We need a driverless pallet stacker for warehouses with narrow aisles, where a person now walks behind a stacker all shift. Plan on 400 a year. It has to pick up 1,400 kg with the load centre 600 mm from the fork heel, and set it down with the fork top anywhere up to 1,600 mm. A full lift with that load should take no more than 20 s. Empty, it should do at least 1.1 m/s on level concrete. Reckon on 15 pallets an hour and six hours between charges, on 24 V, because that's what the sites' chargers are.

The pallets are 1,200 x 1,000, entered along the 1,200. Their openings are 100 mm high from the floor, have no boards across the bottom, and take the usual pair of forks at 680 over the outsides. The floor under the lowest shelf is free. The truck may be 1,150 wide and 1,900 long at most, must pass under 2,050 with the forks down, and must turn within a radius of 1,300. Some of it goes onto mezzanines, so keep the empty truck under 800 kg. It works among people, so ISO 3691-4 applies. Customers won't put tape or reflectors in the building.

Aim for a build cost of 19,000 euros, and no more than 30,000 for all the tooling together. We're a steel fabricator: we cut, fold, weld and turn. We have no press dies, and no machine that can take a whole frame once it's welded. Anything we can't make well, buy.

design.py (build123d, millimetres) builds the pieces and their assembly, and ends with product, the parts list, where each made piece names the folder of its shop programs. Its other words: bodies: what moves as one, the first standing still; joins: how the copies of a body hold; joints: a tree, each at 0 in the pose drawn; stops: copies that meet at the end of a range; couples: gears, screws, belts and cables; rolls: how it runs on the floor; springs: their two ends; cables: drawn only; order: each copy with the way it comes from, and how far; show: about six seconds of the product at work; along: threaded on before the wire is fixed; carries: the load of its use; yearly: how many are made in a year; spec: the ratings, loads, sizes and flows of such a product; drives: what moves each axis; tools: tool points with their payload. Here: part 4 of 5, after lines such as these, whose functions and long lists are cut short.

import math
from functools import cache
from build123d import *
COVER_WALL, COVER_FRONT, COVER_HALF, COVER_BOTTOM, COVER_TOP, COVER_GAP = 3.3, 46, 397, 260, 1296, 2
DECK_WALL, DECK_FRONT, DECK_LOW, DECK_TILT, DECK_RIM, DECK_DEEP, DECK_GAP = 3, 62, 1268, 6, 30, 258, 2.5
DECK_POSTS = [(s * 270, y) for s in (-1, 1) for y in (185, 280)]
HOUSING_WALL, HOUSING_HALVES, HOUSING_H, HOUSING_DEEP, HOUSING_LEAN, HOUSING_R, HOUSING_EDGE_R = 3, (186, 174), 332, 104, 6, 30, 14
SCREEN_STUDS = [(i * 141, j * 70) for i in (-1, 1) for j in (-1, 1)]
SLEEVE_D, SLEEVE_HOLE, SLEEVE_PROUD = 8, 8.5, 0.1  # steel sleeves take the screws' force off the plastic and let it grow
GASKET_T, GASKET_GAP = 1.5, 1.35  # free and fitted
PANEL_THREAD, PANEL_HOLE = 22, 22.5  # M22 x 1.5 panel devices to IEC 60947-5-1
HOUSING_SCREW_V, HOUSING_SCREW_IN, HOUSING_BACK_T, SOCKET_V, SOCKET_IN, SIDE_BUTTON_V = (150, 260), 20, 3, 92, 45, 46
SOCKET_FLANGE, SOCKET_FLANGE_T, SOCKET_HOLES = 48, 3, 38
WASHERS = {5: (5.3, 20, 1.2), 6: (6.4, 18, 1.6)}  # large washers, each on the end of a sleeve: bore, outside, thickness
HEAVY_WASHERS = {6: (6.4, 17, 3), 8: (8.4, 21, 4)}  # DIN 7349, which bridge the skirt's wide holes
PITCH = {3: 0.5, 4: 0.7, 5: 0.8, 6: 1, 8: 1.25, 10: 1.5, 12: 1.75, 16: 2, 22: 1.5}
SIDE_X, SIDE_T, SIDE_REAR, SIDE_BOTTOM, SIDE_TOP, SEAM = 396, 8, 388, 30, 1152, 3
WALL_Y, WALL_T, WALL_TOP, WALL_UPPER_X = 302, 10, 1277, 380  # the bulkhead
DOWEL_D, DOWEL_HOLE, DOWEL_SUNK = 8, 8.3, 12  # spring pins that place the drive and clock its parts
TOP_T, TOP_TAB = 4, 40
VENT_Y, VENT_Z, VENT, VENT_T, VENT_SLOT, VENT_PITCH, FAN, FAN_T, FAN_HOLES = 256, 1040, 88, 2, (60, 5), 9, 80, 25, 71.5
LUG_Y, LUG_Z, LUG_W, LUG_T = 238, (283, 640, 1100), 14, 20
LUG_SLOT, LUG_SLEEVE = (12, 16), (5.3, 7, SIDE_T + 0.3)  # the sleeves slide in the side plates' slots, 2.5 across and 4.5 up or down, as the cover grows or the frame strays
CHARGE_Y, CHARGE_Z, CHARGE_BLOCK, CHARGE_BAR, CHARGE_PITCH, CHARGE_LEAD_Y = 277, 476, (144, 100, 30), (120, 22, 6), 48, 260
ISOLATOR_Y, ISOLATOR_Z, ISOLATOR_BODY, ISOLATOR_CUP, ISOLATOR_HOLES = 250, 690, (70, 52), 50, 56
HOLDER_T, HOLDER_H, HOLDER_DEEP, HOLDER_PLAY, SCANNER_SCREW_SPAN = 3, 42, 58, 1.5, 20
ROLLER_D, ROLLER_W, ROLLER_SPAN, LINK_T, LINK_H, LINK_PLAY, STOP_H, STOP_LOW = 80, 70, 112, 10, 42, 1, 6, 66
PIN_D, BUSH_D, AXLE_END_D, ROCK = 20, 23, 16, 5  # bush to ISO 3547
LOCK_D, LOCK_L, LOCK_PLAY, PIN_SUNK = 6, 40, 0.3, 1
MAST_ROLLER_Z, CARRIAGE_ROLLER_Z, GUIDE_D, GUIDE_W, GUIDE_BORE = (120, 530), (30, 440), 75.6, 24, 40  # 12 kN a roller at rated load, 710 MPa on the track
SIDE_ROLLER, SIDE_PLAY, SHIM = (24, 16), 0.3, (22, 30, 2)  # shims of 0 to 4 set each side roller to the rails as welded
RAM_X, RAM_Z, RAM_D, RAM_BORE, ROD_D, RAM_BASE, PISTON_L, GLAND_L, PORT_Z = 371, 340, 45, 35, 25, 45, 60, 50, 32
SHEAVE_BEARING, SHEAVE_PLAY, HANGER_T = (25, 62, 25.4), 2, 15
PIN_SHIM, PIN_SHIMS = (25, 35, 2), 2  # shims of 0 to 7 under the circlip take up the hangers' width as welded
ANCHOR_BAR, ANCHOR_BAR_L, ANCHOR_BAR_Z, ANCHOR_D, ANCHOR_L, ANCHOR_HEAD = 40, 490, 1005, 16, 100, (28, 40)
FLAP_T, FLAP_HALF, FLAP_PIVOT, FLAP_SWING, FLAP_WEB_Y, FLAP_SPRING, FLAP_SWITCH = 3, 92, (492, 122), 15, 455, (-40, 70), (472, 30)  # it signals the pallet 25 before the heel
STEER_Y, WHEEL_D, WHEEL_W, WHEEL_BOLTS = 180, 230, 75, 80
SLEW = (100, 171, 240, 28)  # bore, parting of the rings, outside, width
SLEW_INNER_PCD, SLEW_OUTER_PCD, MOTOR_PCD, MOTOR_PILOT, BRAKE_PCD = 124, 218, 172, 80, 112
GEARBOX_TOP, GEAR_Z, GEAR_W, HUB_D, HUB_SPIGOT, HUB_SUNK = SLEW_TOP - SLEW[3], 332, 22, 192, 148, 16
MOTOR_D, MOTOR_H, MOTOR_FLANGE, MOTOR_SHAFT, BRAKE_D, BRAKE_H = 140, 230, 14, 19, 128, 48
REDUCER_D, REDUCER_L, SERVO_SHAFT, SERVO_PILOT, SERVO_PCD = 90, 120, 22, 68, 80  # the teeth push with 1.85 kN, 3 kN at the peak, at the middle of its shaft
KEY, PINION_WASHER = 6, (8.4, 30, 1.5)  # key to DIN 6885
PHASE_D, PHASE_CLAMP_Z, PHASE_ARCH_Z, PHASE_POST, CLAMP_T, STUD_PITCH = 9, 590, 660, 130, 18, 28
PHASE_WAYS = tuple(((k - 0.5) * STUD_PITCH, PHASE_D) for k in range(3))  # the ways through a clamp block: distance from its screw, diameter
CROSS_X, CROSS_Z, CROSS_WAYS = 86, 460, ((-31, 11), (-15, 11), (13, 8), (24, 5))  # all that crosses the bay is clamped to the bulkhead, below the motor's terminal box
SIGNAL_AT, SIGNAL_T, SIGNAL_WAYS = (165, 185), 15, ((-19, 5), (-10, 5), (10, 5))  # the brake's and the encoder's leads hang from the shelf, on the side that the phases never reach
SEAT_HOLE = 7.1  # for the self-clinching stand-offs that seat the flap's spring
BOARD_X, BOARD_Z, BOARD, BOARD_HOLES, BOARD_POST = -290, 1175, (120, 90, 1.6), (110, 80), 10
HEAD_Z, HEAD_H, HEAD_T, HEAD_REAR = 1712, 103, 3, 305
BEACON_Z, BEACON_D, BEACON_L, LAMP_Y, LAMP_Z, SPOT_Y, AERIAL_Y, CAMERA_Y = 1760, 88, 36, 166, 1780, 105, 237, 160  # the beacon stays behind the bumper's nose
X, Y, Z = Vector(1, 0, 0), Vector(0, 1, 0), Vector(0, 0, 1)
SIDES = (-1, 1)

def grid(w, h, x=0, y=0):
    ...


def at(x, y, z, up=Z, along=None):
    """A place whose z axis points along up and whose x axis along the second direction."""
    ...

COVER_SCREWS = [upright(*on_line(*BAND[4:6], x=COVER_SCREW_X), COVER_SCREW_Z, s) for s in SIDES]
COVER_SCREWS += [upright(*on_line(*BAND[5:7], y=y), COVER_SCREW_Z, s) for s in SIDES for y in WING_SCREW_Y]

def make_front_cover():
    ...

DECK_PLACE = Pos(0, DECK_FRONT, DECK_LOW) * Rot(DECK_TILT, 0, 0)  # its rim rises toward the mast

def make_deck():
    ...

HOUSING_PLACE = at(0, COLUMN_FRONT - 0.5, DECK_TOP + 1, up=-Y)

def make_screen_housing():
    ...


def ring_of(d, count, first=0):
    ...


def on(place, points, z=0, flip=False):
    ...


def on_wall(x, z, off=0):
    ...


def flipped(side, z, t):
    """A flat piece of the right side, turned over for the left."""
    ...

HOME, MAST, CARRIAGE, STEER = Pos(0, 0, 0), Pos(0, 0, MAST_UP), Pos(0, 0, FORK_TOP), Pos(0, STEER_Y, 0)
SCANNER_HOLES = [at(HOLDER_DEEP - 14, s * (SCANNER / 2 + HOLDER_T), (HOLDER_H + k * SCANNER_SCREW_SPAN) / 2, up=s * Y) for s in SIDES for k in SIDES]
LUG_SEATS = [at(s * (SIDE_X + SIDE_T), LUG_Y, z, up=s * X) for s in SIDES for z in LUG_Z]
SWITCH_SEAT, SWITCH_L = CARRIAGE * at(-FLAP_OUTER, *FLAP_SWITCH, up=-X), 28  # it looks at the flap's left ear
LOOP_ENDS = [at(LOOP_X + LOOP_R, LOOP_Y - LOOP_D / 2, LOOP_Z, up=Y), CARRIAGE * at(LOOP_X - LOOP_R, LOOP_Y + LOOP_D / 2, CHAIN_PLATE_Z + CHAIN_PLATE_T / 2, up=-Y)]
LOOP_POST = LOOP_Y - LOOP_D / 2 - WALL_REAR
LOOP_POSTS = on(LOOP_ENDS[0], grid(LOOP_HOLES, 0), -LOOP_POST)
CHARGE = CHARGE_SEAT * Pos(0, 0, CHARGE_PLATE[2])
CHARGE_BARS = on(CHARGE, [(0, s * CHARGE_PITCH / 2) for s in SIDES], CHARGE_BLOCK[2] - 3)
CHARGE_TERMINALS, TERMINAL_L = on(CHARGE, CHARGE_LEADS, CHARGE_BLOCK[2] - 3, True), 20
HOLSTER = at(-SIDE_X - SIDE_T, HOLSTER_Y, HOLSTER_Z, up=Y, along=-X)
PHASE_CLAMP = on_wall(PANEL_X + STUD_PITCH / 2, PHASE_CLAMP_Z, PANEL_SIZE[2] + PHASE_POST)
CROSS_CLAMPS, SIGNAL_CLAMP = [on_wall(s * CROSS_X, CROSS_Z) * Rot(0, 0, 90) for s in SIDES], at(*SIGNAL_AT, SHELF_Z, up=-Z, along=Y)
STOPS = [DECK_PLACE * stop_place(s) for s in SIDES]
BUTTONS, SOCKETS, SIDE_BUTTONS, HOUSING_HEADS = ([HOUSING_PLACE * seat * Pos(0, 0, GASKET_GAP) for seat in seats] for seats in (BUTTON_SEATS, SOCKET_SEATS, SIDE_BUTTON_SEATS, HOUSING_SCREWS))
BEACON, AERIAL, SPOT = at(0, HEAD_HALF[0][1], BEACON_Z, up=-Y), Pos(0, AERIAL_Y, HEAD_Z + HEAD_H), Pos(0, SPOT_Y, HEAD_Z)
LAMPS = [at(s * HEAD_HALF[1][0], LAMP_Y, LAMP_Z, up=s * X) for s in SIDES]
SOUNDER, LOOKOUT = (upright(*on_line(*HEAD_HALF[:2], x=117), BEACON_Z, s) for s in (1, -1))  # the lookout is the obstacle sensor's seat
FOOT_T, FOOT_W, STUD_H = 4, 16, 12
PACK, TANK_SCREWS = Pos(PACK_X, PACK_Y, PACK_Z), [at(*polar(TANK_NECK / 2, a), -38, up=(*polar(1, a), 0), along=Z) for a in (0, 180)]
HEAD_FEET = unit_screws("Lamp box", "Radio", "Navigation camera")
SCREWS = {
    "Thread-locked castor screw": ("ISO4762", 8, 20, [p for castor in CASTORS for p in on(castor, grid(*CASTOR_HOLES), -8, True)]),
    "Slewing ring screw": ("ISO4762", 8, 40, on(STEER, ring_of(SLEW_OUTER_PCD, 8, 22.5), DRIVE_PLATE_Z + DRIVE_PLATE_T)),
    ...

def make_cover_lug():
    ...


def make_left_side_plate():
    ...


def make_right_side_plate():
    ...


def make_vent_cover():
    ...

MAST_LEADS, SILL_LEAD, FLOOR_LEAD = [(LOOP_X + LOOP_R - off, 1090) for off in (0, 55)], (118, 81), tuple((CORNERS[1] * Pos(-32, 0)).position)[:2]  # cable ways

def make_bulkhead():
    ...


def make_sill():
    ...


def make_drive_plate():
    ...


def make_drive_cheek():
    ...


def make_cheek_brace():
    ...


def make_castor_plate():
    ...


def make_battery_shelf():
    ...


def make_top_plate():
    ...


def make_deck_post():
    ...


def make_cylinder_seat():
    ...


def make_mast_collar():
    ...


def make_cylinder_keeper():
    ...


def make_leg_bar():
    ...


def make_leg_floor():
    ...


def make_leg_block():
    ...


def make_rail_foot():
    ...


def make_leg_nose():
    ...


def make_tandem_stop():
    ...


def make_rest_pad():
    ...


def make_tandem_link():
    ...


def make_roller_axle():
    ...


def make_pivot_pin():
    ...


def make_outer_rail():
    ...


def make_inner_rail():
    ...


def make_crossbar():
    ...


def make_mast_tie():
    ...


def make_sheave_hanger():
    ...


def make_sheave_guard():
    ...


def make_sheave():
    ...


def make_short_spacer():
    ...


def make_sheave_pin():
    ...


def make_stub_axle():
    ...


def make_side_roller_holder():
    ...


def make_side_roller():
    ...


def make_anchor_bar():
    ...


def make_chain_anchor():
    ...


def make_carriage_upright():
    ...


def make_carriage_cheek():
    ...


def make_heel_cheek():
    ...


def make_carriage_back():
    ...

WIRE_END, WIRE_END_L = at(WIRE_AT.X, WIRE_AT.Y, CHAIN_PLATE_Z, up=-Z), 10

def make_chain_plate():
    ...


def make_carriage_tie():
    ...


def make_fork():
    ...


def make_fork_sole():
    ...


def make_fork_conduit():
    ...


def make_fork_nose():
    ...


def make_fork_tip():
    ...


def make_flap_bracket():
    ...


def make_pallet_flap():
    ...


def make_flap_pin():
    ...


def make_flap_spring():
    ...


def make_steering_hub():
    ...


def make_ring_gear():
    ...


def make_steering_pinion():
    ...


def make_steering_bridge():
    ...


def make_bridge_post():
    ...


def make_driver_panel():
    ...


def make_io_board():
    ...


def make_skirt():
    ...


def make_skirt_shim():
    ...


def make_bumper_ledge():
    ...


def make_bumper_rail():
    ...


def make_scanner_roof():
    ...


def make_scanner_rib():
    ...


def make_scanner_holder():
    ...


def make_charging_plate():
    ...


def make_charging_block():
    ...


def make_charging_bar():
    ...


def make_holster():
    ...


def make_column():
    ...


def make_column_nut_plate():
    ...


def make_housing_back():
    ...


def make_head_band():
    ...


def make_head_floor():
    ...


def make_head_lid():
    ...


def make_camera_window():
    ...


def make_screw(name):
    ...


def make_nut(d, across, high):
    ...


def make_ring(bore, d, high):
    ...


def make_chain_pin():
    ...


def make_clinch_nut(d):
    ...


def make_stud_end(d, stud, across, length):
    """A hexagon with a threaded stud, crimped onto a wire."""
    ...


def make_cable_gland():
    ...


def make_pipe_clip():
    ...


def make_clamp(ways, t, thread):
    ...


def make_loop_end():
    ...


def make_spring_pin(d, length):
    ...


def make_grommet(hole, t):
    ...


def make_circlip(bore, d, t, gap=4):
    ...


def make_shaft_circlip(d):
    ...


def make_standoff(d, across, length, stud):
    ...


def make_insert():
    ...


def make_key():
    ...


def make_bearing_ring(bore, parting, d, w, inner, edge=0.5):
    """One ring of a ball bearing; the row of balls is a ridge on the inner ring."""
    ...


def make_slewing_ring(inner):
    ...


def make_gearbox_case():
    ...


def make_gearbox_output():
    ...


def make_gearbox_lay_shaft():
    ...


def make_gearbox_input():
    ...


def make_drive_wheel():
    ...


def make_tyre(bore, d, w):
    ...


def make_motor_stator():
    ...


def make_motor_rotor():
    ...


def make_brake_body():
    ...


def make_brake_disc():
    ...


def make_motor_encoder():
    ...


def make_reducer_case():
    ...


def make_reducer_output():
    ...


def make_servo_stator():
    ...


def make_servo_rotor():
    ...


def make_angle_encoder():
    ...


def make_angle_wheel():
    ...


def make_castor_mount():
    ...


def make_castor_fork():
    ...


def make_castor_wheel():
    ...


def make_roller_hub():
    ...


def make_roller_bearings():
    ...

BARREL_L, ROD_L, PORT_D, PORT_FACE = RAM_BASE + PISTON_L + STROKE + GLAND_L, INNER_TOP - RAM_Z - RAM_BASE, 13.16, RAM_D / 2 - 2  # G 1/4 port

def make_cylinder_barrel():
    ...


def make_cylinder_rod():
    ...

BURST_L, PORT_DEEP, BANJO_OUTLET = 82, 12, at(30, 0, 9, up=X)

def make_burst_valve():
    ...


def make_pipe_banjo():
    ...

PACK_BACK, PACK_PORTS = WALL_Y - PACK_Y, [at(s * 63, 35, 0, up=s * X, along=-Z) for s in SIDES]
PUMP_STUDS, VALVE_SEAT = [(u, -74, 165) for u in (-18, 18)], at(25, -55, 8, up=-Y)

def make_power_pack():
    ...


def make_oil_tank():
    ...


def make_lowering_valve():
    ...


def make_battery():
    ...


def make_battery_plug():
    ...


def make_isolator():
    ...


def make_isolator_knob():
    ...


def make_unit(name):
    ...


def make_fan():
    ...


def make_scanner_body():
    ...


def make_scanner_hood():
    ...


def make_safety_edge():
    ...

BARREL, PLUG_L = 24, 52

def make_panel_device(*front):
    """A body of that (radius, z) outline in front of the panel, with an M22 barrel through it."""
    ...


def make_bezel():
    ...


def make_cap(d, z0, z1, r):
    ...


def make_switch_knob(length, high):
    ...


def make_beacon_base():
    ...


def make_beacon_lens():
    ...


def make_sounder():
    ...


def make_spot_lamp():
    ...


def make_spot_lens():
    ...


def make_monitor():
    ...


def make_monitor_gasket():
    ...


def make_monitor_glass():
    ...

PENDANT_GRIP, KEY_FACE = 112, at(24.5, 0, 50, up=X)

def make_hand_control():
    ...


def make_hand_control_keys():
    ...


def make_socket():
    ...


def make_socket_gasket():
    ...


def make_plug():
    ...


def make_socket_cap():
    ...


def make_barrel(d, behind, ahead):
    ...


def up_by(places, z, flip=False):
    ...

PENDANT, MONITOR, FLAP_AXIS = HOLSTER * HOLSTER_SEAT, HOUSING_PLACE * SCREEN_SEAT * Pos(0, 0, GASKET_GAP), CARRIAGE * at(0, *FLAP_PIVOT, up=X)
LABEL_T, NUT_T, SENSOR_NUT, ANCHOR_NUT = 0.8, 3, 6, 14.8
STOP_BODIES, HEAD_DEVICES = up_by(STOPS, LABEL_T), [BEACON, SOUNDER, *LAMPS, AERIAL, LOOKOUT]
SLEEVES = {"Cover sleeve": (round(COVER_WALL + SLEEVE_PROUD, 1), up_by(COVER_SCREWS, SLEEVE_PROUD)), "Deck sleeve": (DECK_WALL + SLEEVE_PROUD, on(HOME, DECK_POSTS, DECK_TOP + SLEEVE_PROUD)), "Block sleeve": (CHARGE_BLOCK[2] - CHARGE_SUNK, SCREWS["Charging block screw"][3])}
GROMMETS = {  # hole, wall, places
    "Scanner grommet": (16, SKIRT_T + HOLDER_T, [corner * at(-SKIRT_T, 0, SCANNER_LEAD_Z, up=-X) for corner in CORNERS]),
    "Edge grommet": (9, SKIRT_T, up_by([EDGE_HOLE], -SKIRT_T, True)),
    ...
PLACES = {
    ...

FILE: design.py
    "Charging block": [CHARGE],
    "Charging bar": CHARGE_BARS,
    "Holster": [HOLSTER],
    **dict.fromkeys(("Hand control", "Hand control keys"), [PENDANT]),
    "Hand control stop": on(PENDANT * KEY_FACE, [(0, 6)]),
    "Hand control start": on(PENDANT * KEY_FACE, [(-28, 8)]),
    "Cover lug": [flipped(s, z - LUG_T / 2, LUG_T) for s in SIDES for z in LUG_Z],
    **dict.fromkeys(("Lug insert", "Lug sleeve"), up_by(LUG_SEATS, -SIDE_T)),
    "Lug washer": up_by(LUG_SEATS, LUG_SLEEVE[2] - SIDE_T),
    "Cover washer": SLEEVES["Cover sleeve"][1],
    "Deck washer": SLEEVES["Deck sleeve"][1],
    "Cover nut": up_by(COVER_SCREWS, -COVER_WALL - TOP_T, True),

    "Housing nut": up_by(HOUSING_HEADS, -GASKET_GAP - HOUSING_WALL - HOUSING_BACK_T, True),
    "Lid nut": up_by(SCREWS["Lid screw"][3], -2 * HEAD_T, True),
    "Head stud": up_by(HEAD_FEET, -FOOT_T - HEAD_T),
    "Head unit nut": HEAD_FEET,
    "Cable gland": [on_wall(*way) for way in MAST_LEADS],
    "Loop post": LOOP_POSTS,
    "Loop end": LOOP_ENDS,
    "Clamp post": up_by([PHASE_CLAMP], -PHASE_POST),
    "Phase clamp": [PHASE_CLAMP],
    "Cross clamp": CROSS_CLAMPS,
    "Signal clamp": [SIGNAL_CLAMP],
    "Wire end": [CARRIAGE * WIRE_END],
    "Charging terminal": CHARGE_TERMINALS,
    "Deck": [DECK_PLACE],
    "Deck post": on(HOME, DECK_POSTS, WALL_TOP + TOP_T),
    "Stop label": STOPS,
    **dict.fromkeys(("Stop button", "Stop mushroom"), STOP_BODIES),
    **dict.fromkeys(("Screen housing", "Housing back"), [HOUSING_PLACE]),
    **dict.fromkeys(("Monitor", "Monitor glass"), [MONITOR]),
    "Monitor gasket": up_by([MONITOR], -GASKET_T),
    "Panel gasket": up_by(BUTTONS + SIDE_BUTTONS, -GASKET_T),
    "Socket gasket": up_by(SOCKETS, -GASKET_T),
    "Socket nut": up_by(SCREWS["Socket screw"][3], -SOCKET_FLANGE_T - GASKET_GAP - HOUSING_WALL, True),
    "Sealing washer": up_by(HOUSING_HEADS, -GASKET_T),
    "Monitor nut": on(MONITOR, SCREEN_STUDS, -HOUSING_WALL - GASKET_GAP, True),
    **dict.fromkeys(("Key switch", "Key"), BUTTONS[:1]),
    **dict.fromkeys(("Mode switch", "Mode knob"), BUTTONS[1:2]),
    **dict.fromkeys(("Pause button", "Pause cap"), BUTTONS[2:3]),
    **dict.fromkeys(("Start button", "Start cap"), BUTTONS[3:4]),
    **dict.fromkeys(("Reset button", "Reset cap"), BUTTONS[4:]),
    **dict.fromkeys(("Halt button", "Halt cap"), SIDE_BUTTONS[:1]),
    **dict.fromkeys(("Call button", "Call cap"), SIDE_BUTTONS[1:]),
    "Socket": SOCKETS,
    "Hand control plug": SOCKETS[:1],
    "Socket cap": SOCKETS[1:],
    "Panel nut": up_by(STOPS, -DECK_WALL, True) + up_by(BUTTONS + SIDE_BUTTONS, -HOUSING_WALL - GASKET_GAP, True) + up_by(HEAD_DEVICES, -HEAD_T, True),
    **dict.fromkeys(("Beacon base", "Beacon lens"), [BEACON]),
    **dict.fromkeys(("Marker lamp", "Marker lens"), LAMPS),
    "Sounder": [SOUNDER],
    "Obstacle sensor": [LOOKOUT],
    "Aerial": [AERIAL],
    **dict.fromkeys(("Spot lamp", "Spot lens"), [SPOT]),
    "Spot nut": up_by([SPOT], HEAD_T),
    "Camera window": [Pos(0, CAMERA_Y, HEAD_Z + HEAD_H - HEAD_T - 2)],
}

if __name__ == "__main__":
    assembly = Compound(children=[
        *[p * make_sill() for p in PLACES["Sill"]],  # Sill
        *[p * make_bulkhead() for p in PLACES["Bulkhead"]],  # Bulkhead
        *[p * make_left_side_plate() for p in PLACES["Left side plate"]],  # Left side plate
        *[p * make_right_side_plate() for p in PLACES["Right side plate"]],  # Right side plate
        *[p * make_drive_plate() for p in PLACES["Drive plate"]],  # Drive plate
        *[p * make_drive_cheek() for p in PLACES["Drive cheek"]],  # Drive cheek
        *[p * make_cheek_brace() for p in PLACES["Cheek brace"]],  # Cheek brace
        *[p * make_spring_pin(DOWEL_D, 24) for p in PLACES["Cheek pin"]],  # Cheek pin
        *[p * make_screw("Drive plate screw") for p in PLACES["Drive plate screw"]],  # Drive plate screw
        *[p * make_castor_plate() for p in PLACES["Castor plate"]],  # Castor plate
        *[p * make_battery_shelf() for p in PLACES["Battery shelf"]],  # Battery shelf
        *[p * make_top_plate() for p in PLACES["Top plate"]],  # Top plate
        *[p * make_outer_rail() for p in PLACES["Outer rail"]],  # Outer rail
        *[p * make_cylinder_seat() for p in PLACES["Cylinder seat"]],  # Cylinder seat
        *[p * make_mast_collar() for p in PLACES["Mast collar"]],  # Mast collar
        *[p * make_leg_bar() for p in PLACES["Leg bar"]],  # Leg bar
        *[p * make_leg_floor() for p in PLACES["Leg floor"]],  # Leg floor
        *[p * make_leg_block() for p in PLACES["Leg block"]],  # Leg block
        *[p * make_rail_foot() for p in PLACES["Rail foot"]],  # Rail foot
        *[p * make_leg_nose() for p in PLACES["Leg nose"]],  # Leg nose
        *[p * make_tandem_stop() for p in PLACES["Tandem stop"]],  # Tandem stop
        *[p * make_rest_pad() for p in PLACES["Rest pad"]],  # Rest pad
        *[p * make_tandem_link() for p in PLACES["Tandem link"]],  # Tandem link
        *[p * make_ring(PIN_D + 0.02, BUSH_D, LINK_T) for p in PLACES["Pivot bush"]],  # Pivot bush
        *[p * make_roller_axle() for p in PLACES["Roller axle"]],  # Roller axle
        *[p * make_roller_bearings() for p in PLACES["Roller bearings"]],  # Roller bearings
        *[p * make_roller_hub() for p in PLACES["Roller hub"]],  # Roller hub
        *[p * make_tyre(64, ROLLER_D, ROLLER_W) for p in PLACES["Roller tyre"]],  # Roller tyre
        *[p * make_pivot_pin() for p in PLACES["Pivot pin"]],  # Pivot pin
        *[p * make_spring_pin(LOCK_D, LOCK_L) for p in PLACES["Pivot lock pin"]],  # Pivot lock pin
        *[p * make_castor_mount() for p in PLACES["Castor mount"]],  # Castor mount
        *[p * make_castor_fork() for p in PLACES["Castor fork"]],  # Castor fork
        *[p * make_castor_wheel() for p in PLACES["Castor wheel"]],  # Castor wheel
        *[p * make_screw("Thread-locked castor screw") for p in PLACES["Thread-locked castor screw"]],  # Thread-locked castor screw
        *[p * make_slewing_ring(False) for p in PLACES["Slewing outer ring"]],  # Slewing outer ring
        *[p * make_slewing_ring(True) for p in PLACES["Slewing inner ring"]],  # Slewing inner ring
        *[p * make_screw("Slewing ring screw") for p in PLACES["Slewing ring screw"]],  # Slewing ring screw
        *[p * make_gearbox_case() for p in PLACES["Gearbox case"]],  # Gearbox case
        *[p * make_gearbox_input() for p in PLACES["Gearbox input"]],  # Gearbox input
        *[p * make_gearbox_lay_shaft() for p in PLACES["Gearbox lay shaft"]],  # Gearbox lay shaft
        *[p * make_gearbox_output() for p in PLACES["Gearbox output"]],  # Gearbox output
        *[p * make_drive_wheel() for p in PLACES["Drive wheel"]],  # Drive wheel
        *[p * make_tyre(200, WHEEL_D, WHEEL_W) for p in PLACES["Drive tyre"]],  # Drive tyre
        *[p * make_screw("Thread-locked wheel screw") for p in PLACES["Thread-locked wheel screw"]],  # Thread-locked wheel screw
        *[p * make_steering_hub() for p in PLACES["Steering hub"]],  # Steering hub
        *[p * make_screw("Hub screw") for p in PLACES["Hub screw"]],  # Hub screw
        *[p * make_spring_pin(DOWEL_D, 55) for p in PLACES["Clocking pin"]],  # Clocking pin
        *[p * make_ring_gear() for p in PLACES["Ring gear"]],  # Ring gear
        *[p * make_spring_pin(10, 40) for p in PLACES["Stop pin"]],  # Stop pin
        *[p * make_motor_stator() for p in PLACES["Motor stator"]],  # Motor stator
        *[p * make_motor_rotor() for p in PLACES["Motor rotor"]],  # Motor rotor
        *[p * make_screw("Motor screw") for p in PLACES["Motor screw"]],  # Motor screw
        *[p * make_brake_body() for p in PLACES["Brake body"]],  # Brake body
        *[p * make_brake_disc() for p in PLACES["Brake disc"]],  # Brake disc
        *[p * make_screw("Brake screw") for p in PLACES["Brake screw"]],  # Brake screw
        *[p * make_motor_encoder() for p in PLACES["Motor encoder"]],  # Motor encoder
        *[p * make_screw("Encoder screw") for p in PLACES["Encoder screw"]],  # Encoder screw
        *[p * make_steering_bridge() for p in PLACES["Steering bridge"]],  # Steering bridge
        *[p * make_bridge_post() for p in PLACES["Bridge post"]],  # Bridge post
        *[p * make_screw("Bridge screw") for p in PLACES["Bridge screw"]],  # Bridge screw
        *[p * make_angle_encoder() for p in PLACES["Angle encoder"]],  # Angle encoder
        *[p * make_angle_wheel() for p in PLACES["Angle wheel"]],  # Angle wheel
        *[p * make_reducer_case() for p in PLACES["Reducer case"]],  # Reducer case
        *[p * make_reducer_output() for p in PLACES["Reducer output"]],  # Reducer output
        *[p * make_servo_stator() for p in PLACES["Servo stator"]],  # Servo stator
        *[p * make_servo_rotor() for p in PLACES["Servo rotor"]],  # Servo rotor
        *[p * make_screw("Reducer screw") for p in PLACES["Reducer screw"]],  # Reducer screw
        *[p * make_key() for p in PLACES["Pinion key"]],  # Pinion key
        *[p * make_steering_pinion() for p in PLACES["Steering pinion"]],  # Steering pinion
        *[p * make_ring(*PINION_WASHER) for p in PLACES["Pinion washer"]],  # Pinion washer
        *[p * make_screw("Thread-locked pinion screw") for p in PLACES["Thread-locked pinion screw"]],  # Thread-locked pinion screw
        *[p * make_cylinder_barrel() for p in PLACES["Cylinder barrel"]],  # Cylinder barrel
        *[p * make_cylinder_rod() for p in PLACES["Cylinder rod"]],  # Cylinder rod
        *[p * make_screw("Cylinder screw") for p in PLACES["Cylinder screw"]],  # Cylinder screw
        *[p * make_cylinder_keeper() for p in PLACES["Cylinder keeper"]],  # Cylinder keeper
        *[p * make_screw("Keeper screw") for p in PLACES["Keeper screw"]],  # Keeper screw
        *[p * make_screw("Rod screw") for p in PLACES["Rod screw"]],  # Rod screw
        *[p * make_burst_valve() for p in PLACES["Burst valve"]],  # Burst valve
        *[p * make_pipe_banjo() for p in PLACES["Pipe banjo"]],  # Pipe banjo
        *[p * make_pipe_clip() for p in PLACES["Pipe clip"]],  # Pipe clip
        *[p * make_power_pack() for p in PLACES["Power pack"]],  # Power pack
        *[p * make_oil_tank() for p in PLACES["Oil tank"]],  # Oil tank
        *[p * make_lowering_valve() for p in PLACES["Lowering valve"]],  # Lowering valve
        *[p * make_screw("Power pack screw") for p in PLACES["Power pack screw"]],  # Power pack screw
        *[p * make_screw("Tank screw") for p in PLACES["Tank screw"]],  # Tank screw
        *[p * make_inner_rail() for p in PLACES["Inner rail"]],  # Inner rail
        *[p * make_crossbar() for p in PLACES["Crossbar"]],  # Crossbar
        *[p * make_mast_tie() for p in PLACES["Mast tie"]],  # Mast tie
        *[p * make_sheave_hanger() for p in PLACES["Sheave hanger"]],  # Sheave hanger
        *[p * make_sheave_guard() for p in PLACES["Sheave guard"]],  # Sheave guard
        *[p * make_sheave() for p in PLACES["Sheave"]],  # Sheave
        *[p * make_bearing_ring(SHEAVE_BEARING[0], 42, *SHEAVE_BEARING[1:], True) for p in PLACES["Sheave bearing inner"]],  # Sheave bearing inner
        *[p * make_bearing_ring(SHEAVE_BEARING[0], 42, *SHEAVE_BEARING[1:], False) for p in PLACES["Sheave bearing outer"]],  # Sheave bearing outer
        *[p * make_circlip(SHEAVE_BEARING[1] - 8, SHEAVE_BEARING[1] + 3, 2, 10) for p in PLACES["Bore circlip"]],  # Bore circlip
        *[p * make_short_spacer() for p in PLACES["Short spacer"]],  # Short spacer
        *[p * make_sheave_pin() for p in PLACES["Sheave pin"]],  # Sheave pin
        *[p * make_ring(*PIN_SHIM) for p in PLACES["Sheave shim"]],  # Sheave shim
        *[p * make_shaft_circlip(SHEAVE_BEARING[0]) for p in PLACES["Sheave circlip"]],  # Sheave circlip
        *[p * make_stub_axle() for p in PLACES["Stub axle"]],  # Stub axle
        *[p * make_bearing_ring(GUIDE_BORE, 56, GUIDE_D, GUIDE_W, True) for p in PLACES["Guide roller inner"]],  # Guide roller inner
        *[p * make_bearing_ring(GUIDE_BORE, 56, GUIDE_D, GUIDE_W, False) for p in PLACES["Guide roller outer"]],  # Guide roller outer
        *[p * make_ring(*SHIM) for p in PLACES["Side roller shim"]],  # Side roller shim
        *[p * make_side_roller_holder() for p in PLACES["Side roller holder"]],  # Side roller holder
        *[p * make_side_roller() for p in PLACES["Side roller"]],  # Side roller
        *[p * make_anchor_bar() for p in PLACES["Anchor bar"]],  # Anchor bar
        *[p * make_screw("Anchor bar screw") for p in PLACES["Anchor bar screw"]],  # Anchor bar screw
        *[p * make_chain_anchor() for p in PLACES["Chain anchor"]],  # Chain anchor
        *[p * make_chain_pin() for p in PLACES["Chain pin"]],  # Chain pin
        *[p * make_circlip(4, 9, 0.7, 3.3) for p in PLACES["Chain pin clip"]],  # Chain pin clip
        *[p * make_nut(ANCHOR_D, 24, ANCHOR_NUT) for p in PLACES["Anchor nut"]],  # Anchor nut
        *[p * make_carriage_upright() for p in PLACES["Carriage upright"]],  # Carriage upright
        *[p * make_carriage_cheek() for p in PLACES["Carriage cheek"]],  # Carriage cheek
        *[p * make_heel_cheek() for p in PLACES["Heel cheek"]],  # Heel cheek
        *[p * make_carriage_back() for p in PLACES["Carriage back"]],  # Carriage back
        *[p * make_chain_plate() for p in PLACES["Chain plate"]],  # Chain plate
        *[p * make_carriage_tie() for p in PLACES["Carriage tie"]],  # Carriage tie
        *[p * make_fork() for p in PLACES["Fork"]],  # Fork
        *[p * make_fork_nose() for p in PLACES["Fork nose"]],  # Fork nose
        *[p * make_fork_tip() for p in PLACES["Fork tip"]],  # Fork tip
        *[p * make_fork_sole() for p in PLACES["Fork sole"]],  # Fork sole
        *[p * make_fork_conduit() for p in PLACES["Fork conduit"]],  # Fork conduit
        *[p * make_flap_bracket() for p in PLACES["Flap bracket"]],  # Flap bracket
        *[p * make_screw("Thread-locked bracket screw") for p in PLACES["Thread-locked bracket screw"]],  # Thread-locked bracket screw
        *[p * make_pallet_flap() for p in PLACES["Pallet flap"]],  # Pallet flap
        *[p * make_flap_pin() for p in PLACES["Flap pin"]],  # Flap pin
        *[p * make_circlip(6, 12, 0.7, 5) for p in PLACES["Flap clip"]],  # Flap clip
        *[p * make_ring(5, SEAT_HOLE, 10) for p in PLACES["Spring seat"]],  # Spring seat
        *[p * make_flap_spring() for p in PLACES["Flap spring"]],  # Flap spring
        *[p * make_barrel(12, 42, 8) for p in PLACES["Tip sensor"]],  # Tip sensor
        *[p * make_barrel(12, FLAP_T, SWITCH_L) for p in PLACES["Flap sensor"]],  # Flap sensor
        *[p * make_nut(12, 18, SENSOR_NUT) for p in PLACES["Sensor nut"]],  # Sensor nut
        *[p * make_battery() for p in PLACES["Battery"]],  # Battery
        *[p * make_screw("Battery screw") for p in PLACES["Battery screw"]],  # Battery screw
        *[p * make_battery_plug() for p in PLACES["Battery plug"]],  # Battery plug
        *[p * make_isolator() for p in PLACES["Isolator"]],  # Isolator
        *[p * make_isolator_knob() for p in PLACES["Isolator knob"]],  # Isolator knob
        *[p * make_screw("Isolator screw") for p in PLACES["Isolator screw"]],  # Isolator screw
        *[p * make_driver_panel() for p in PLACES["Driver panel"]],  # Driver panel
        *[p * make_screw("Panel screw") for p in PLACES["Panel screw"]],  # Panel screw
        *[p * make_unit("Traction inverter") for p in PLACES["Traction inverter"]],  # Traction inverter
        *[p * make_unit("Steering driver") for p in PLACES["Steering driver"]],  # Steering driver
        *[p * make_unit("Main contactor") for p in PLACES["Main contactor"]],  # Main contactor
        *[p * make_unit("Main fuse") for p in PLACES["Main fuse"]],  # Main fuse
        *[p * make_unit("Precharge relay") for p in PLACES["Precharge relay"]],  # Precharge relay
        *[p * make_unit("Converter") for p in PLACES["Converter"]],  # Converter
        *[p * make_unit("Computer") for p in PLACES["Computer"]],  # Computer
        *[p * make_unit("Safety controller") for p in PLACES["Safety controller"]],  # Safety controller
        *[p * make_unit("Terminal block") for p in PLACES["Terminal block"]],  # Terminal block
        *[p * make_unit("Lamp box") for p in PLACES["Lamp box"]],  # Lamp box
        *[p * make_unit("Carriage switch") for p in PLACES["Carriage switch"]],  # Carriage switch
        *[p * make_unit("Tip box") for p in PLACES["Tip box"]],  # Tip box
        *[p * make_unit("Radio") for p in PLACES["Radio"]],  # Radio
        *[p * make_unit("Navigation camera") for p in PLACES["Navigation camera"]],  # Navigation camera
        *[p * make_unit("Pallet camera") for p in PLACES["Pallet camera"]],  # Pallet camera
        *[p * make_unit("Height encoder") for p in PLACES["Height encoder"]],  # Height encoder
        *[p * make_screw("Driver screw") for p in PLACES["Driver screw"]],  # Driver screw
        *[p * make_screw("Unit screw") for p in PLACES["Unit screw"]],  # Unit screw
        *[p * make_screw("Top unit screw") for p in PLACES["Top unit screw"]],  # Top unit screw
        *[p * make_screw("Carriage unit screw") for p in PLACES["Carriage unit screw"]],  # Carriage unit screw
        *[p * make_screw("Height encoder screw") for p in PLACES["Height encoder screw"]],  # Height encoder screw
        *[p * make_unit("Rear scanner") for p in PLACES["Rear scanner"]],  # Rear scanner
        *[p * make_screw("Rear scanner screw") for p in PLACES["Rear scanner screw"]],  # Rear scanner screw
        *[p * make_io_board() for p in PLACES["IO board"]],  # IO board
        *[p * make_standoff(3, 5.5, BOARD_POST, 6) for p in PLACES["Board post"]],  # Board post
        *[p * make_screw("Board screw") for p in PLACES["Board screw"]],  # Board screw
        *[p * make_fan() for p in PLACES["Fan"]],  # Fan
        *[p * make_vent_cover() for p in PLACES["Vent cover"]],  # Vent cover
        *[p * make_screw("Fan screw") for p in PLACES["Fan screw"]],  # Fan screw
        *[p * make_skirt() for p in PLACES["Skirt"]],  # Skirt
        *[p * make_bumper_ledge() for p in PLACES["Bumper ledge"]],  # Bumper ledge
        *[p * make_bumper_rail() for p in PLACES["Bumper rail"]],  # Bumper rail
        *[p * make_safety_edge() for p in PLACES["Safety edge"]],  # Safety edge
        *[p * make_scanner_roof() for p in PLACES["Scanner roof"]],  # Scanner roof
        *[p * make_scanner_rib() for p in PLACES["Scanner rib"]],  # Scanner rib
        *[p * make_scanner_holder() for p in PLACES["Scanner holder"]],  # Scanner holder
        *[p * make_scanner_body() for p in PLACES["Scanner body"]],  # Scanner body
        *[p * make_scanner_hood() for p in PLACES["Scanner hood"]],  # Scanner hood
        *[p * make_screw("Scanner screw") for p in PLACES["Scanner screw"]],  # Scanner screw
        *[p * make_skirt_shim() for p in PLACES["Skirt shim"]],  # Skirt shim
        *[p * make_ring(*HEAVY_WASHERS[8]) for p in PLACES["Skirt side washer"]],  # Skirt side washer
        *[p * make_ring(*HEAVY_WASHERS[6]) for p in PLACES["Skirt front washer"]],  # Skirt front washer
        *[p * make_screw("Skirt side screw") for p in PLACES["Skirt side screw"]],  # Skirt side screw
        *[p * make_screw("Skirt front screw") for p in PLACES["Skirt front screw"]],  # Skirt front screw
        *[p * make_charging_plate() for p in PLACES["Charging plate"]],  # Charging plate
        *[p * make_screw("Charging plate screw") for p in PLACES["Charging plate screw"]],  # Charging plate screw
        *[p * make_screw("Blanking screw") for p in PLACES["Blanking screw"]],  # Blanking screw
        *[p * make_charging_block() for p in PLACES["Charging block"]],  # Charging block
        *[p * make_charging_bar() for p in PLACES["Charging bar"]],  # Charging bar
        *[p * make_screw("Charging block screw") for p in PLACES["Charging block screw"]],  # Charging block screw
        *[p * make_screw("Charging bar screw") for p in PLACES["Charging bar screw"]],  # Charging bar screw
        *[p * make_holster() for p in PLACES["Holster"]],  # Holster
        *[p * make_screw("Holster screw") for p in PLACES["Holster screw"]],  # Holster screw
        *[p * make_hand_control() for p in PLACES["Hand control"]],  # Hand control
        *[p * make_hand_control_keys() for p in PLACES["Hand control keys"]],  # Hand control keys
        *[p * make_cap(26, 0, 12, 4) for p in PLACES["Hand control stop"]],  # Hand control stop
        *[p * make_cap(16, 0, 4, 1.5) for p in PLACES["Hand control start"]],  # Hand control start
        *[p * make_plug() for p in PLACES["Hand control plug"]],  # Hand control plug
        *[p * make_socket_cap() for p in PLACES["Socket cap"]],  # Socket cap
        *[p * make_front_cover() for p in PLACES["Front cover"]],  # Front cover
        *[p * make_cover_lug() for p in PLACES["Cover lug"]],  # Cover lug
        *[p * make_insert() for p in PLACES["Lug insert"]],  # Lug insert
        *[p * make_screw("Cover screw") for p in PLACES["Cover screw"]],  # Cover screw
        *[p * make_nut(6, 10, 5.2) for p in PLACES["Cover nut"]],  # Cover nut
        *[p * make_screw("Lug screw") for p in PLACES["Lug screw"]],  # Lug screw
        *[p * make_ring(*LUG_SLEEVE) for p in PLACES["Lug sleeve"]],  # Lug sleeve
        *[p * make_ring(*WASHERS[5]) for p in PLACES["Lug washer"]],  # Lug washer
        *[p * make_ring(*WASHERS[6]) for p in PLACES["Cover washer"]],  # Cover washer
        *[p * make_deck() for p in PLACES["Deck"]],  # Deck
        *[p * make_deck_post() for p in PLACES["Deck post"]],  # Deck post
        *[p * make_screw("Deck screw") for p in PLACES["Deck screw"]],  # Deck screw
        *[p * make_ring(*WASHERS[6]) for p in PLACES["Deck washer"]],  # Deck washer
        *[p * make_ring(PANEL_HOLE, 60, LABEL_T) for p in PLACES["Stop label"]],  # Stop label
        *[p * make_panel_device((15, 0), (15, 10), (11, 12), (11, 20), (0, 20)) for p in PLACES["Stop button"]],  # Stop button
        *[p * make_cap(40, 20, 33, 9) for p in PLACES["Stop mushroom"]],  # Stop mushroom
        *[p * make_column() for p in PLACES["Column"]],  # Column
        *[p * make_screw("Column screw") for p in PLACES["Column screw"]],  # Column screw
        *[p * make_column_nut_plate() for p in PLACES["Column nut plate"]],  # Column nut plate
        *[p * make_housing_back() for p in PLACES["Housing back"]],  # Housing back
        *[p * make_screw("Back plate screw") for p in PLACES["Back plate screw"]],  # Back plate screw
        *[p * make_screen_housing() for p in PLACES["Screen housing"]],  # Screen housing
        *[p * make_screw("Housing screw") for p in PLACES["Housing screw"]],  # Housing screw
        *[p * make_clinch_nut(5) for p in PLACES["Housing nut"]],  # Housing nut
        *[p * make_monitor() for p in PLACES["Monitor"]],  # Monitor
        *[p * make_monitor_glass() for p in PLACES["Monitor glass"]],  # Monitor glass
        *[p * make_monitor_gasket() for p in PLACES["Monitor gasket"]],  # Monitor gasket
        *[p * make_ring(PANEL_HOLE, 29, GASKET_T) for p in PLACES["Panel gasket"]],  # Panel gasket
        *[p * make_ring(5.2, 10, GASKET_T) for p in PLACES["Sealing washer"]],  # Sealing washer
        *[p * make_nut(4, 7, 3.2) for p in PLACES["Monitor nut"]],  # Monitor nut
        *[p * make_bezel() for p in PLACES["Key switch"]],  # Key switch
        *[p * make_switch_knob(20, 26) for p in PLACES["Key"]],  # Key
        *[p * make_bezel() for p in PLACES["Mode switch"]],  # Mode switch
        *[p * make_switch_knob(18, 16) for p in PLACES["Mode knob"]],  # Mode knob
        *[p * make_bezel() for p in PLACES["Pause button"]],  # Pause button
        *[p * make_cap(21, 4, 7, 1.5) for p in PLACES["Pause cap"]],  # Pause cap
        *[p * make_bezel() for p in PLACES["Start button"]],  # Start button
        *[p * make_cap(21, 4, 7, 1.5) for p in PLACES["Start cap"]],  # Start cap
        *[p * make_bezel() for p in PLACES["Reset button"]],  # Reset button
        *[p * make_cap(21, 4, 7, 1.5) for p in PLACES["Reset cap"]],  # Reset cap
        *[p * make_bezel() for p in PLACES["Halt button"]],  # Halt button
        *[p * make_cap(24, 4, 15, 3) for p in PLACES["Halt cap"]],  # Halt cap
        *[p * make_bezel() for p in PLACES["Call button"]],  # Call button
        *[p * make_cap(21, 4, 15, 3) for p in PLACES["Call cap"]],  # Call cap
        *[p * make_socket() for p in PLACES["Socket"]],  # Socket
        *[p * make_socket_gasket() for p in PLACES["Socket gasket"]],  # Socket gasket
        *[p * make_screw("Socket screw") for p in PLACES["Socket screw"]],  # Socket screw
        *[p * make_nut(4, 7, 3.2) for p in PLACES["Socket nut"]],  # Socket nut
        *[p * make_nut(PANEL_THREAD, 27, NUT_T) for p in PLACES["Panel nut"]],  # Panel nut
        *[p * make_head_floor() for p in PLACES["Head floor"]],  # Head floor
        *[p * make_head_band() for p in PLACES["Head band"]],  # Head band
        *[p * make_head_lid() for p in PLACES["Head lid"]],  # Head lid
        *[p * make_screw("Lid screw") for p in PLACES["Lid screw"]],  # Lid screw
        *[p * make_clinch_nut(5) for p in PLACES["Lid nut"]],  # Lid nut
        *[p * make_barrel(5, 0, 12) for p in PLACES["Head stud"]],  # Head stud
        *[p * make_nut(5, 8, 4.7) for p in PLACES["Head unit nut"]],  # Head unit nut
        *[p * make_camera_window() for p in PLACES["Camera window"]],  # Camera window
        *[p * make_beacon_base() for p in PLACES["Beacon base"]],  # Beacon base
        *[p * make_beacon_lens() for p in PLACES["Beacon lens"]],  # Beacon lens
        *[p * make_screw("Beacon screw") for p in PLACES["Beacon screw"]],  # Beacon screw
        *[p * make_panel_device((27, 0), (27, 14), (25, 14), (25, 11), (0, 11)) for p in PLACES["Marker lamp"]],  # Marker lamp
        *[p * make_cap(50, 11, 52, 16) for p in PLACES["Marker lens"]],  # Marker lens
        *[p * make_sounder() for p in PLACES["Sounder"]],  # Sounder
        *[p * make_panel_device((30, 0), (30, 16, 3), (0, 16)) for p in PLACES["Obstacle sensor"]],  # Obstacle sensor
        *[p * make_panel_device((19, 0), (19, 8), (15, 10), (14, 42, 5), (0, 42)) for p in PLACES["Aerial"]],  # Aerial
        *[p * make_spot_lamp() for p in PLACES["Spot lamp"]],  # Spot lamp
        *[p * make_spot_lens() for p in PLACES["Spot lens"]],  # Spot lens
        *[p * make_nut(8, 13, 6.8) for p in PLACES["Spot nut"]],  # Spot nut
        *[p * make_ring(6.2, SLEEVE_D, SLEEVES["Cover sleeve"][0]) for p in PLACES["Cover sleeve"]],  # Cover sleeve
        *[p * make_ring(6.2, SLEEVE_D, SLEEVES["Deck sleeve"][0]) for p in PLACES["Deck sleeve"]],  # Deck sleeve
        *[p * make_ring(6.2, SLEEVE_D, SLEEVES["Block sleeve"][0]) for p in PLACES["Block sleeve"]],  # Block sleeve
        *[p * make_grommet(*GROMMETS["Scanner grommet"][:2]) for p in PLACES["Scanner grommet"]],  # Scanner grommet
        *[p * make_grommet(*GROMMETS["Edge grommet"][:2]) for p in PLACES["Edge grommet"]],  # Edge grommet
        *[p * make_grommet(*GROMMETS["Column grommet"][:2]) for p in PLACES["Column grommet"]],  # Column grommet
        *[p * make_grommet(*GROMMETS["Head grommet"][:2]) for p in PLACES["Head grommet"]],  # Head grommet
        *[p * make_grommet(*GROMMETS["Bulkhead grommet"][:2]) for p in PLACES["Bulkhead grommet"]],  # Bulkhead grommet
        *[p * make_grommet(*GROMMETS["Floor grommet"][:2]) for p in PLACES["Floor grommet"]],  # Floor grommet
        *[p * make_grommet(*GROMMETS["Carriage grommet"][:2]) for p in PLACES["Carriage grommet"]],  # Carriage grommet
        *[p * make_grommet(*GROMMETS["Charging grommet"][:2]) for p in PLACES["Charging grommet"]],  # Charging grommet
        *[p * make_cable_gland() for p in PLACES["Cable gland"]],  # Cable gland
        *[p * make_standoff(5, 8, LOOP_POST, 8) for p in PLACES["Loop post"]],  # Loop post
        *[p * make_loop_end() for p in PLACES["Loop end"]],  # Loop end
        *[p * make_screw("Loop screw") for p in PLACES["Loop screw"]],  # Loop screw
        *[p * make_standoff(6, 10, PHASE_POST, 7) for p in PLACES["Clamp post"]],  # Clamp post
        *[p * make_clamp(PHASE_WAYS, CLAMP_T, 6) for p in PLACES["Phase clamp"]],  # Phase clamp
        *[p * make_screw("Clamp screw") for p in PLACES["Clamp screw"]],  # Clamp screw
        *[p * make_clamp(CROSS_WAYS, CLAMP_T, 6) for p in PLACES["Cross clamp"]],  # Cross clamp
        *[p * make_screw("Cross clamp screw") for p in PLACES["Cross clamp screw"]],  # Cross clamp screw
        *[p * make_clamp(SIGNAL_WAYS, SIGNAL_T, 5) for p in PLACES["Signal clamp"]],  # Signal clamp
        *[p * make_screw("Signal clamp screw") for p in PLACES["Signal clamp screw"]],  # Signal clamp screw
        *[p * make_screw("Clip screw") for p in PLACES["Clip screw"]],  # Clip screw
        *[p * make_stud_end(4, 8, 7, WIRE_END_L) for p in PLACES["Wire end"]],  # Wire end
        *[p * make_stud_end(6, CHARGE_BAR[2], 10, TERMINAL_L) for p in PLACES["Charging terminal"]],  # Charging terminal
    ])


# ---- Parts list
BLACK, RED, PLASTIC, ZINC, STEEL, RUBBER = "black paint", "#d8261c paint", "black plastic", "zinc steel", "steel", "black rubber"
S235, S355 = "mild steel S235", "structural steel S355"
MADE = {
    (S355, BLACK): "Sill, Drive plate, Outer rail, Cylinder seat, Mast collar, Leg bar, Leg floor, Leg block, Rail foot, Leg nose, Tandem stop, Rest pad, Inner rail, Crossbar, Mast tie, Sheave hanger, Anchor bar, Carriage upright, Carriage cheek, Heel cheek, Carriage back, Chain plate, Carriage tie, Fork, Fork sole, Fork nose, Fork tip, Bulkhead, Drive cheek, Cheek brace, Castor plate",
    (S235, BLACK): "Sheave guard, Left side plate, Right side plate, Vent cover, Charging plate, Fork conduit, Battery shelf, Top plate, Deck post, Cylinder keeper, Column nut plate, Flap bracket, Pallet flap, Skirt, Bumper ledge, Bumper rail, Scanner roof, Scanner rib, Scanner holder, Column, Housing back, Head floor, Head band, Head lid",
    (S355, STEEL): "Stub axle",
    (S355, "blackened steel"): "Tandem link, Steering hub",
    (S235, ZINC): "Steering bridge, Bridge post, Short spacer, Skirt shim",
    ("steel C45", "blackened steel"): "Sheave, Roller axle",
    ("steel C45", STEEL): "Pivot pin, Sheave pin",
    ("stainless steel 303", "stainless steel"): "Flap pin",
    ("alloy steel 42CrMo4", "blackened steel"): "Ring gear, Chain anchor",
    ("case-hardening steel 16MnCr5", STEEL): "Steering pinion",
    ("spring steel", STEEL): "Flap spring",
    ("stainless steel 304", "stainless steel"): "Holster",
    ("aluminium 6061-T6", "aluminium"): "Driver panel",
    ("copper", "nickel"): "Charging bar",
    ("acetal (POM)", PLASTIC): "Charging block",
    ("acrylic", "clear"): "Camera window",
    ("ABS", RED): "Front cover",
    ("ABS", PLASTIC): "Deck, Screen housing, Cover lug",
    ("FR4", "green plastic"): "IO board",
}


def xyz(place):
    return [round(v, 3) + 0 for v in (place.position if isinstance(place, Location) else place)]


def threads(places, d, start, end, male=False, pitch=None):
    """Threads along the z axes of the places."""
    return [{"male": male, "d": d, "pitch": pitch or PITCH[d], "from": xyz(p * Pos(0, 0, start)), "to": xyz(p * Pos(0, 0, end))} for p in places]


def unit(name, *parts):
    """A bought unit; each part is (piece, finish, grams) with its threads, if it has any."""
    return {piece: {"bought": name, "finish": finish, "grams": grams, **({"threads": sum(more, [])} if more else {})} for piece, finish, grams, *more in parts}


def standard(piece, name, **more):
    return {piece: {"bought": name, **more}}


M22 = threads([HOME], PANEL_THREAD, 0, -BARREL, True)
ALU, IRON, PU = "aluminium", "dark grey paint", "#b8742a rubber"
BRIGHT = ("Skirt side screw", "Lug screw", "Cover screw", "Charging plate screw", "Charging block screw", "Blanking screw", "Socket screw")
BOUGHT = [
    *(standard(name, f"{kind} M{d}x{length}", **({"finish": ZINC} if name in BRIGHT else {"finish": "blackened steel"} if kind == "ISO7380" else {})) for name, (kind, d, length, _) in SCREWS.items()),
    standard("Chain pin clip", "DIN6799 4"), standard("Flap clip", "DIN6799 6"), standard("Spring seat", "STANDOFF M5x10"), standard("Lug insert", "INSERT M5x8"),
    standard("Cover nut", "ISO4032 M6", finish=STEEL), standard("Housing nut", "CLINCH M5"), standard("Lid nut", "CLINCH M5"), standard("Head stud", "STUD M5x12"), standard("Cable gland", "GLAND M16"),
    standard("Head unit nut", "ISO4032 M5"), standard("Anchor nut", "ISO4032 M16"), standard("Spot nut", "ISO4032 M8"), standard("Monitor nut", "ISO4032 M4"), standard("Socket nut", "ISO4032 M4"), standard("Sensor nut", "ISO4035 M12x1"),
    unit("heavy spring pin 10 x 40, ISO 8752", ("Stop pin", "blackened steel", 14)),
    unit("heavy spring pin 8 x 24, ISO 8752", ("Cheek pin", "blackened steel", 6)),
    unit("heavy spring pin 8 x 55, ISO 8752", ("Clocking pin", "blackened steel", 13)),
    *(unit(f"steel compression sleeve 6.2 x 8 x {length}", (name, ZINC, 0.16 * length)) for name, (length, _) in SLEEVES.items()),
    *({name: {"bought": what, "material": "rubber EPDM", "finish": RUBBER, "grams": grams}} for name, what, grams in (
        ("Monitor gasket", "panel gasket of the 12.1 inch monitor, 1.5 thick", 22), ("Panel gasket", "flat gasket 22.5 x 29 x 1.5 for panel devices", 0.5), ("Sealing washer", "sealing washer M5, 10 x 1.5", 0.1),
        ("Socket gasket", "flange gasket 48 x 48 x 1.5 of the circular socket", 3))),
    *({name: {"bought": f"push-in rubber grommet for a hole of {hole} in a wall of {t}", "material": "rubber EPDM", "finish": RUBBER, "grams": 3}} for name, (hole, t, _) in GROMMETS.items()),
    unit("wrapped composite bush 20 x 23 x 10", ("Pivot bush", "bronze", 7)),
    unit("heavy spring pin 6 x 40, ISO 8752", ("Pivot lock pin", "blackened steel", 6)),
    unit("shim ring 25 x 35 x 2, steel, DIN 988", ("Sheave shim", STEEL, 7)),
    unit("shaft circlip DIN 471 25 x 1.2", ("Sheave circlip", "blackened steel", 1.9)),
    unit("shim ring 22 x 30 x 2, steel, DIN 988", ("Side roller shim", STEEL, 5)),
    unit("bore circlip DIN 472 62 x 2", ("Bore circlip", "blackened steel", 11)),
    unit("parallel key DIN 6885, 6 x 6 x 20", ("Pinion key", STEEL, 6)),
    unit("large washer M8, 30 x 1.5", ("Pinion washer", ZINC, 8)),
    unit("large washer M5, 20 x 1.2", ("Lug washer", "blackened steel", 3)),

    unit("large washer ISO 7093 M6, 18 x 1.6", ("Deck washer", "blackened steel", 3)),
    unit("large washer ISO 7093 M6, 18 x 1.6, zinc plated", ("Cover washer", ZINC, 3)),
    unit("heavy washer DIN 7349 M6, 17 x 3", ("Skirt front washer", "blackened steel", 5)),
    unit("heavy washer DIN 7349 M8, 21 x 4", ("Skirt side washer", "blackened steel", 9)),
    unit("steel spacer sleeve 5.3 x 7 x 8.3", ("Lug sleeve", ZINC, 1)),
    unit("thin panel nut M22x1.5, hexagon 27, 3 thick, brass", ("Panel nut", "nickel", 6, threads([HOME], PANEL_THREAD, 0, NUT_T))),
    unit("brass board post M3 x 10 with stud", ("Board post", "brass", 2, threads([HOME], 3, 0, -6, True), threads([HOME], 3, BOARD_POST, 3))),
    unit("steel hexagon post M5 x 60 with stud", ("Loop post", ZINC, 25, threads([HOME], 5, 0, -8, True), threads([HOME], 5, LOOP_POST, LOOP_POST - 14))),
    unit("steel hexagon post M6 x 130 with stud", ("Clamp post", ZINC, 85, threads([HOME], 6, 0, -7, True), threads([HOME], 6, PHASE_POST, PHASE_POST - 14))),
    unit("end link with strain relief of an energy chain 20 x 20, radius 70", ("Loop end", PLASTIC, 25)),
    unit("clamp block for three cables of 9", ("Phase clamp", PLASTIC, 22)),
    unit("clamp block for cables of 11, 11, 8 and 5", ("Cross clamp", PLASTIC, 18)),
    unit("clamp block for three cables of 5", ("Signal clamp", PLASTIC, 10)),
    unit("rubber-lined steel P-clip 8 mm, 15 wide, M6", ("Pipe clip", ZINC, 8)),
    unit("hardened anchor pin 5.94 x 31 for leaf chain BL534, with head and groove", ("Chain pin", STEEL, 8)),
    unit("crimped draw-wire end with stud M4", ("Wire end", "stainless steel", 4, threads([HOME], 4, 0, -8, True))),
    unit("copper crimp terminal 16 mm2 with stud M6", ("Charging terminal", "copper", 14, threads([HOME], 6, 0, -CHARGE_BAR[2], True))),
    unit("polyurethane load roller 80 x 70 with two sealed ball bearings 6204, 750 kg", ("Roller bearings", STEEL, 230), ("Roller hub", STEEL, 1000), ("Roller tyre", PU, 150)),
    unit("spring-loaded swivel castor 125 x 50, polyurethane, 450 kg at its stop, preloaded to 25 kg", ("Castor mount", ZINC, 1300), ("Castor fork", ZINC, 1700), ("Castor wheel", PU, 1400)),
    unit("sealed slewing ball bearing 100 x 240 x 28", ("Slewing inner ring", STEEL, 3200), ("Slewing outer ring", STEEL, 4600, threads(on(HOME, ring_of(SLEW_OUTER_PCD, 8, 22.5)), 8, SLEW[3], 0))),
    unit("upright wheel drive gearbox 26.8:1, spur and spiral bevel, oil bath, taper roller bearings and lip seal", ("Gearbox case", IRON, 13500, threads(on(HOME, ring_of(SLEW_INNER_PCD, 8, 22.5)), 8, GEARBOX_TOP, GEARBOX_TOP - 17)),
         ("Gearbox input", STEEL, 160), ("Gearbox lay shaft", STEEL, 1000), ("Gearbox output", STEEL, 3800, threads(on(HOME, ring_of(WHEEL_BOLTS, 5)), 10, -14, 0))),
    unit("drive wheel 230 x 75, polyurethane on cast iron, 1200 kg", ("Drive wheel", IRON, 4800), ("Drive tyre", PU, 900)),
    unit("AC traction motor 24 V 1.5 kW, 6.5 N m up to 2200 rpm, 2900 rpm at most", ("Motor stator", ALU, 11000, threads(on(HOME, ring_of(BRAKE_PCD, 3, 60)), 6, MOTOR_H, MOTOR_H - 15)), ("Motor rotor", STEEL, 6000)),
    unit("spring-applied brake 24 V 30 W, 16 N m", ("Brake body", "blackened steel", 2900, threads(on(HOME, [(0, -37), (0, 37)]), 5, BRAKE_H, BRAKE_H - 11)), ("Brake disc", STEEL, 400)),
    unit("two-channel safety encoder 5 V, hollow shaft, 1024 lines, with two outlets", ("Motor encoder", PLASTIC, 180)),
    unit("servo motor 24 V 400 W with absolute encoder and planetary reducer 40:1 of size 90, for 1.9 kN across its shaft, 3.1 kN at most", ("Reducer case", ALU, 1900, threads(on(HOME, ring_of(SERVO_PCD, 4, 45)), 6, 0, 13)),
         ("Reducer output", STEEL, 1500, threads([HOME], 8, 0.5, 19)),
         ("Servo stator", BLACK, 950), ("Servo rotor", STEEL, 450)),
    unit("two-channel multi-turn absolute safety encoder 24 V with backlash-free measuring wheel, module 2.5, 18 teeth", ("Angle encoder", ALU, 220), ("Angle wheel", PLASTIC, 60)),
    unit("single-acting hydraulic cylinder 35/25 x 755, 210 bar, with wiper and seals", ("Cylinder barrel", BLACK, 5000, threads([HOME], 12, 0, 19), threads([at(0, -PORT_FACE, PORT_Z, up=-Y)], PORT_D, 0, -12, pitch=1.337)),
         ("Cylinder rod", "chrome", 4460, threads([HOME], 12, ROD_L, ROD_L - 24))),
    unit("pipe burst valve G1/4, 12 l/min", ("Burst valve", ZINC, 160, threads([HOME], PORT_D, 0, -10, True, 1.337), threads([HOME], PORT_D, BURST_L, BURST_L - PORT_DEEP, pitch=1.337))),
    unit("banjo coupling G1/4 with cutting ring for steel pipe 8L, ISO 8434-1, 315 bar", ("Pipe banjo", ZINC, 95, threads([HOME], PORT_D, 0, -10, True, 1.337))),
    unit("hydraulic power pack 24 V 2.2 kW, 10 l/min, with start contactor, check valve and relief valve set to 195 bar", ("Power pack", IRON, 13700, threads([VALVE_SEAT], 20, 0, -28, pitch=1.5), threads(TANK_SCREWS, 5, -4.05, -15),
         threads(PACK_PORTS, PORT_D, 0, -PORT_DEEP, pitch=1.337))),
    unit("oil tank 2.6 l with breather, filled with grade 32 oil", ("Oil tank", "white plastic", 2450)),
    unit("proportional lowering valve 24 V 20 W, cartridge M20x1.5", ("Lowering valve", PLASTIC, 400, threads([HOME], 20, 0, -26, True, 1.5))),
    unit("double-row ball bearing 3305-2RS, 25 x 62 x 25.4", ("Sheave bearing inner", STEEL, 150), ("Sheave bearing outer", STEEL, 210)),
    unit("sealed full-complement mast roller bearing 40 x 75.6 x 24, 45 kN", ("Guide roller inner", STEEL, 230), ("Guide roller outer", STEEL, 370)),
    unit("sealed side roller needle bearing 24 x 16 in a holder of 32, 12 kN", ("Side roller holder", STEEL, 85), ("Side roller", STEEL, 45)),
    unit("photoelectric sensor M12, 24 V", ("Tip sensor", "nickel", 30, threads([HOME], 12, 8, -42, True, 1))),
    unit("short flush inductive sensor M12, 24 V, 4 mm range", ("Flap sensor", "nickel", 20, threads([HOME], 12, SWITCH_L, -FLAP_T, True, 1))),
    unit("lithium iron phosphate battery 24 V 180 Ah with management, protection, thermistors, a fused power socket and a switched, fused charge socket", ("Battery", "#3a4a66 paint", 52000)),
    unit("finger-safe two-pole battery plug 250 A with pull handle, EN 1175", ("Battery plug", "grey plastic", 260)),
    unit("lockable battery isolator switch 24 V 300 A, breaks under load", ("Isolator", PLASTIC, 420, threads(on(HOME, grid(ISOLATOR_HOLES, ISOLATOR_HOLES)), 5, 0, 12)), ("Isolator knob", "red plastic", 15)),
    unit("AC traction inverter 24 V 200 A, CAN, safe torque off, with a take-off fused at 50 A", ("Traction inverter", ALU, 1900)),
    unit("servo driver 24 V 50 A, CAN, safe torque off", ("Steering driver", ALU, 450)),
    unit("DC contactor 24 V 250 A", ("Main contactor", PLASTIC, 600)),
    unit("fuse holder with 250 A strip fuse and 30 A control fuse", ("Main fuse", PLASTIC, 150)),
    unit("precharge unit 24 V: relay 10 A with a resistor of 10 ohm, 50 W, and a 5 A fuse", ("Precharge relay", ALU, 130)),
    unit("isolated DC converter 24 V to 24 V, 400 W, with remote on and off", ("Converter", ALU, 1300)),
    unit("fanless industrial computer 24 V 60 W", ("Computer", "dark grey paint", 2600)),
    unit("two-channel safety controller 24 V 15 W with speed and position monitoring and 2 A outputs", ("Safety controller", "yellow plastic", 1000)),
    unit("plug-in distribution block 24 V 40 A with a CAN pair, five ways", ("Terminal block", "grey plastic", 150)),
    unit("passive junction box 24 V, one trunk and six ways, each wired to its own core", ("Lamp box", "grey plastic", 150)),
    unit("network switch 24 V 4 W with one powered port and a digital input", ("Carriage switch", ALU, 220)),
    unit("passive junction box 24 V, one trunk and two ways, each wired to its own cores", ("Tip box", "grey plastic", 80)),
    unit("wireless client with network switch 24 V 6 W and two powered ports", ("Radio", ALU, 250)),
    unit("navigation camera 24 V 4 W with wide-angle lens", ("Navigation camera", BLACK, 300)),
    unit("3D pallet camera 24 V 10 W", ("Pallet camera", BLACK, 550)),
    unit("two-channel draw-wire safety encoder 24 V, 2 m", ("Height encoder", ALU, 500)),
    unit("safety laser scanner 24 V 4 W, 180 degrees, with foot", ("Rear scanner", "#1f4a86 paint", 280)),
    unit("fan 80 x 80 x 25, 24 V 2 W, with inserts M4", ("Fan", PLASTIC, 85, threads(on(HOME, grid(FAN_HOLES, FAN_HOLES)), 4, 0, FAN_T))),
    unit("safety laser scanner 24 V 4 W, 270 degrees", ("Scanner body", "#1f4a86 paint", 200, threads(SCANNER_HOLES, 5, -HOLDER_T, -11)), ("Scanner hood", PLASTIC, 60)),
    {"Safety edge": {"bought": "rubber safety edge 30 x 44 with contact strip, cut to length", "material": "rubber EPDM", "finish": RUBBER, "grams": 1300}},
    unit("hand control 24 V, CAN, with two-channel enabling switch, stop button and coiled lead", ("Hand control", "yellow plastic", 410), ("Hand control keys", PLASTIC, 30), ("Hand control stop", "red plastic", 8), ("Hand control start", "#2fae58 plastic", 2)),
    unit("circular plug, 12 poles", ("Hand control plug", PLASTIC, 35, threads([HOME], PANEL_THREAD, 3.5, 8))),
    unit("screw cap for a circular socket", ("Socket cap", PLASTIC, 5, threads([HOME], PANEL_THREAD, 3.5, 8))),
    unit("circular socket with square flange 48 x 48, 12 poles", ("Socket", PLASTIC, 30, threads([HOME], PANEL_THREAD, SOCKET_FLANGE_T, 8, True))),
    unit("legend disc 60 for stop buttons", ("Stop label", "yellow plastic", 3)),
    unit("emergency stop button 22 mm, two break contacts, 24 V", ("Stop button", "chrome", 60, M22), ("Stop mushroom", "red plastic", 12)),
    unit("key switch 22 mm, 24 V", ("Key switch", "chrome", 45, M22), ("Key", "nickel", 8)),
    unit("selector switch 22 mm, two contacts, 24 V", ("Mode switch", "chrome", 40, M22), ("Mode knob", PLASTIC, 3)),
    unit("black push button 22 mm, 24 V", ("Pause button", "chrome", 35, M22), ("Pause cap", PLASTIC, 2)),
    unit("green lit push button 22 mm, 24 V", ("Start button", "chrome", 35, M22), ("Start cap", "#2fae58 plastic", 2)),
    unit("blue lit push button 22 mm, 24 V", ("Reset button", "chrome", 35, M22), ("Reset cap", "#3f7fe0 plastic", 2)),
    unit("red raised push button 22 mm, 24 V", ("Halt button", PLASTIC, 35, M22), ("Halt cap", "red plastic", 4)),
    unit("teal raised push button 22 mm, 24 V", ("Call button", PLASTIC, 35, M22), ("Call cap", "#1f9bb5 plastic", 3)),
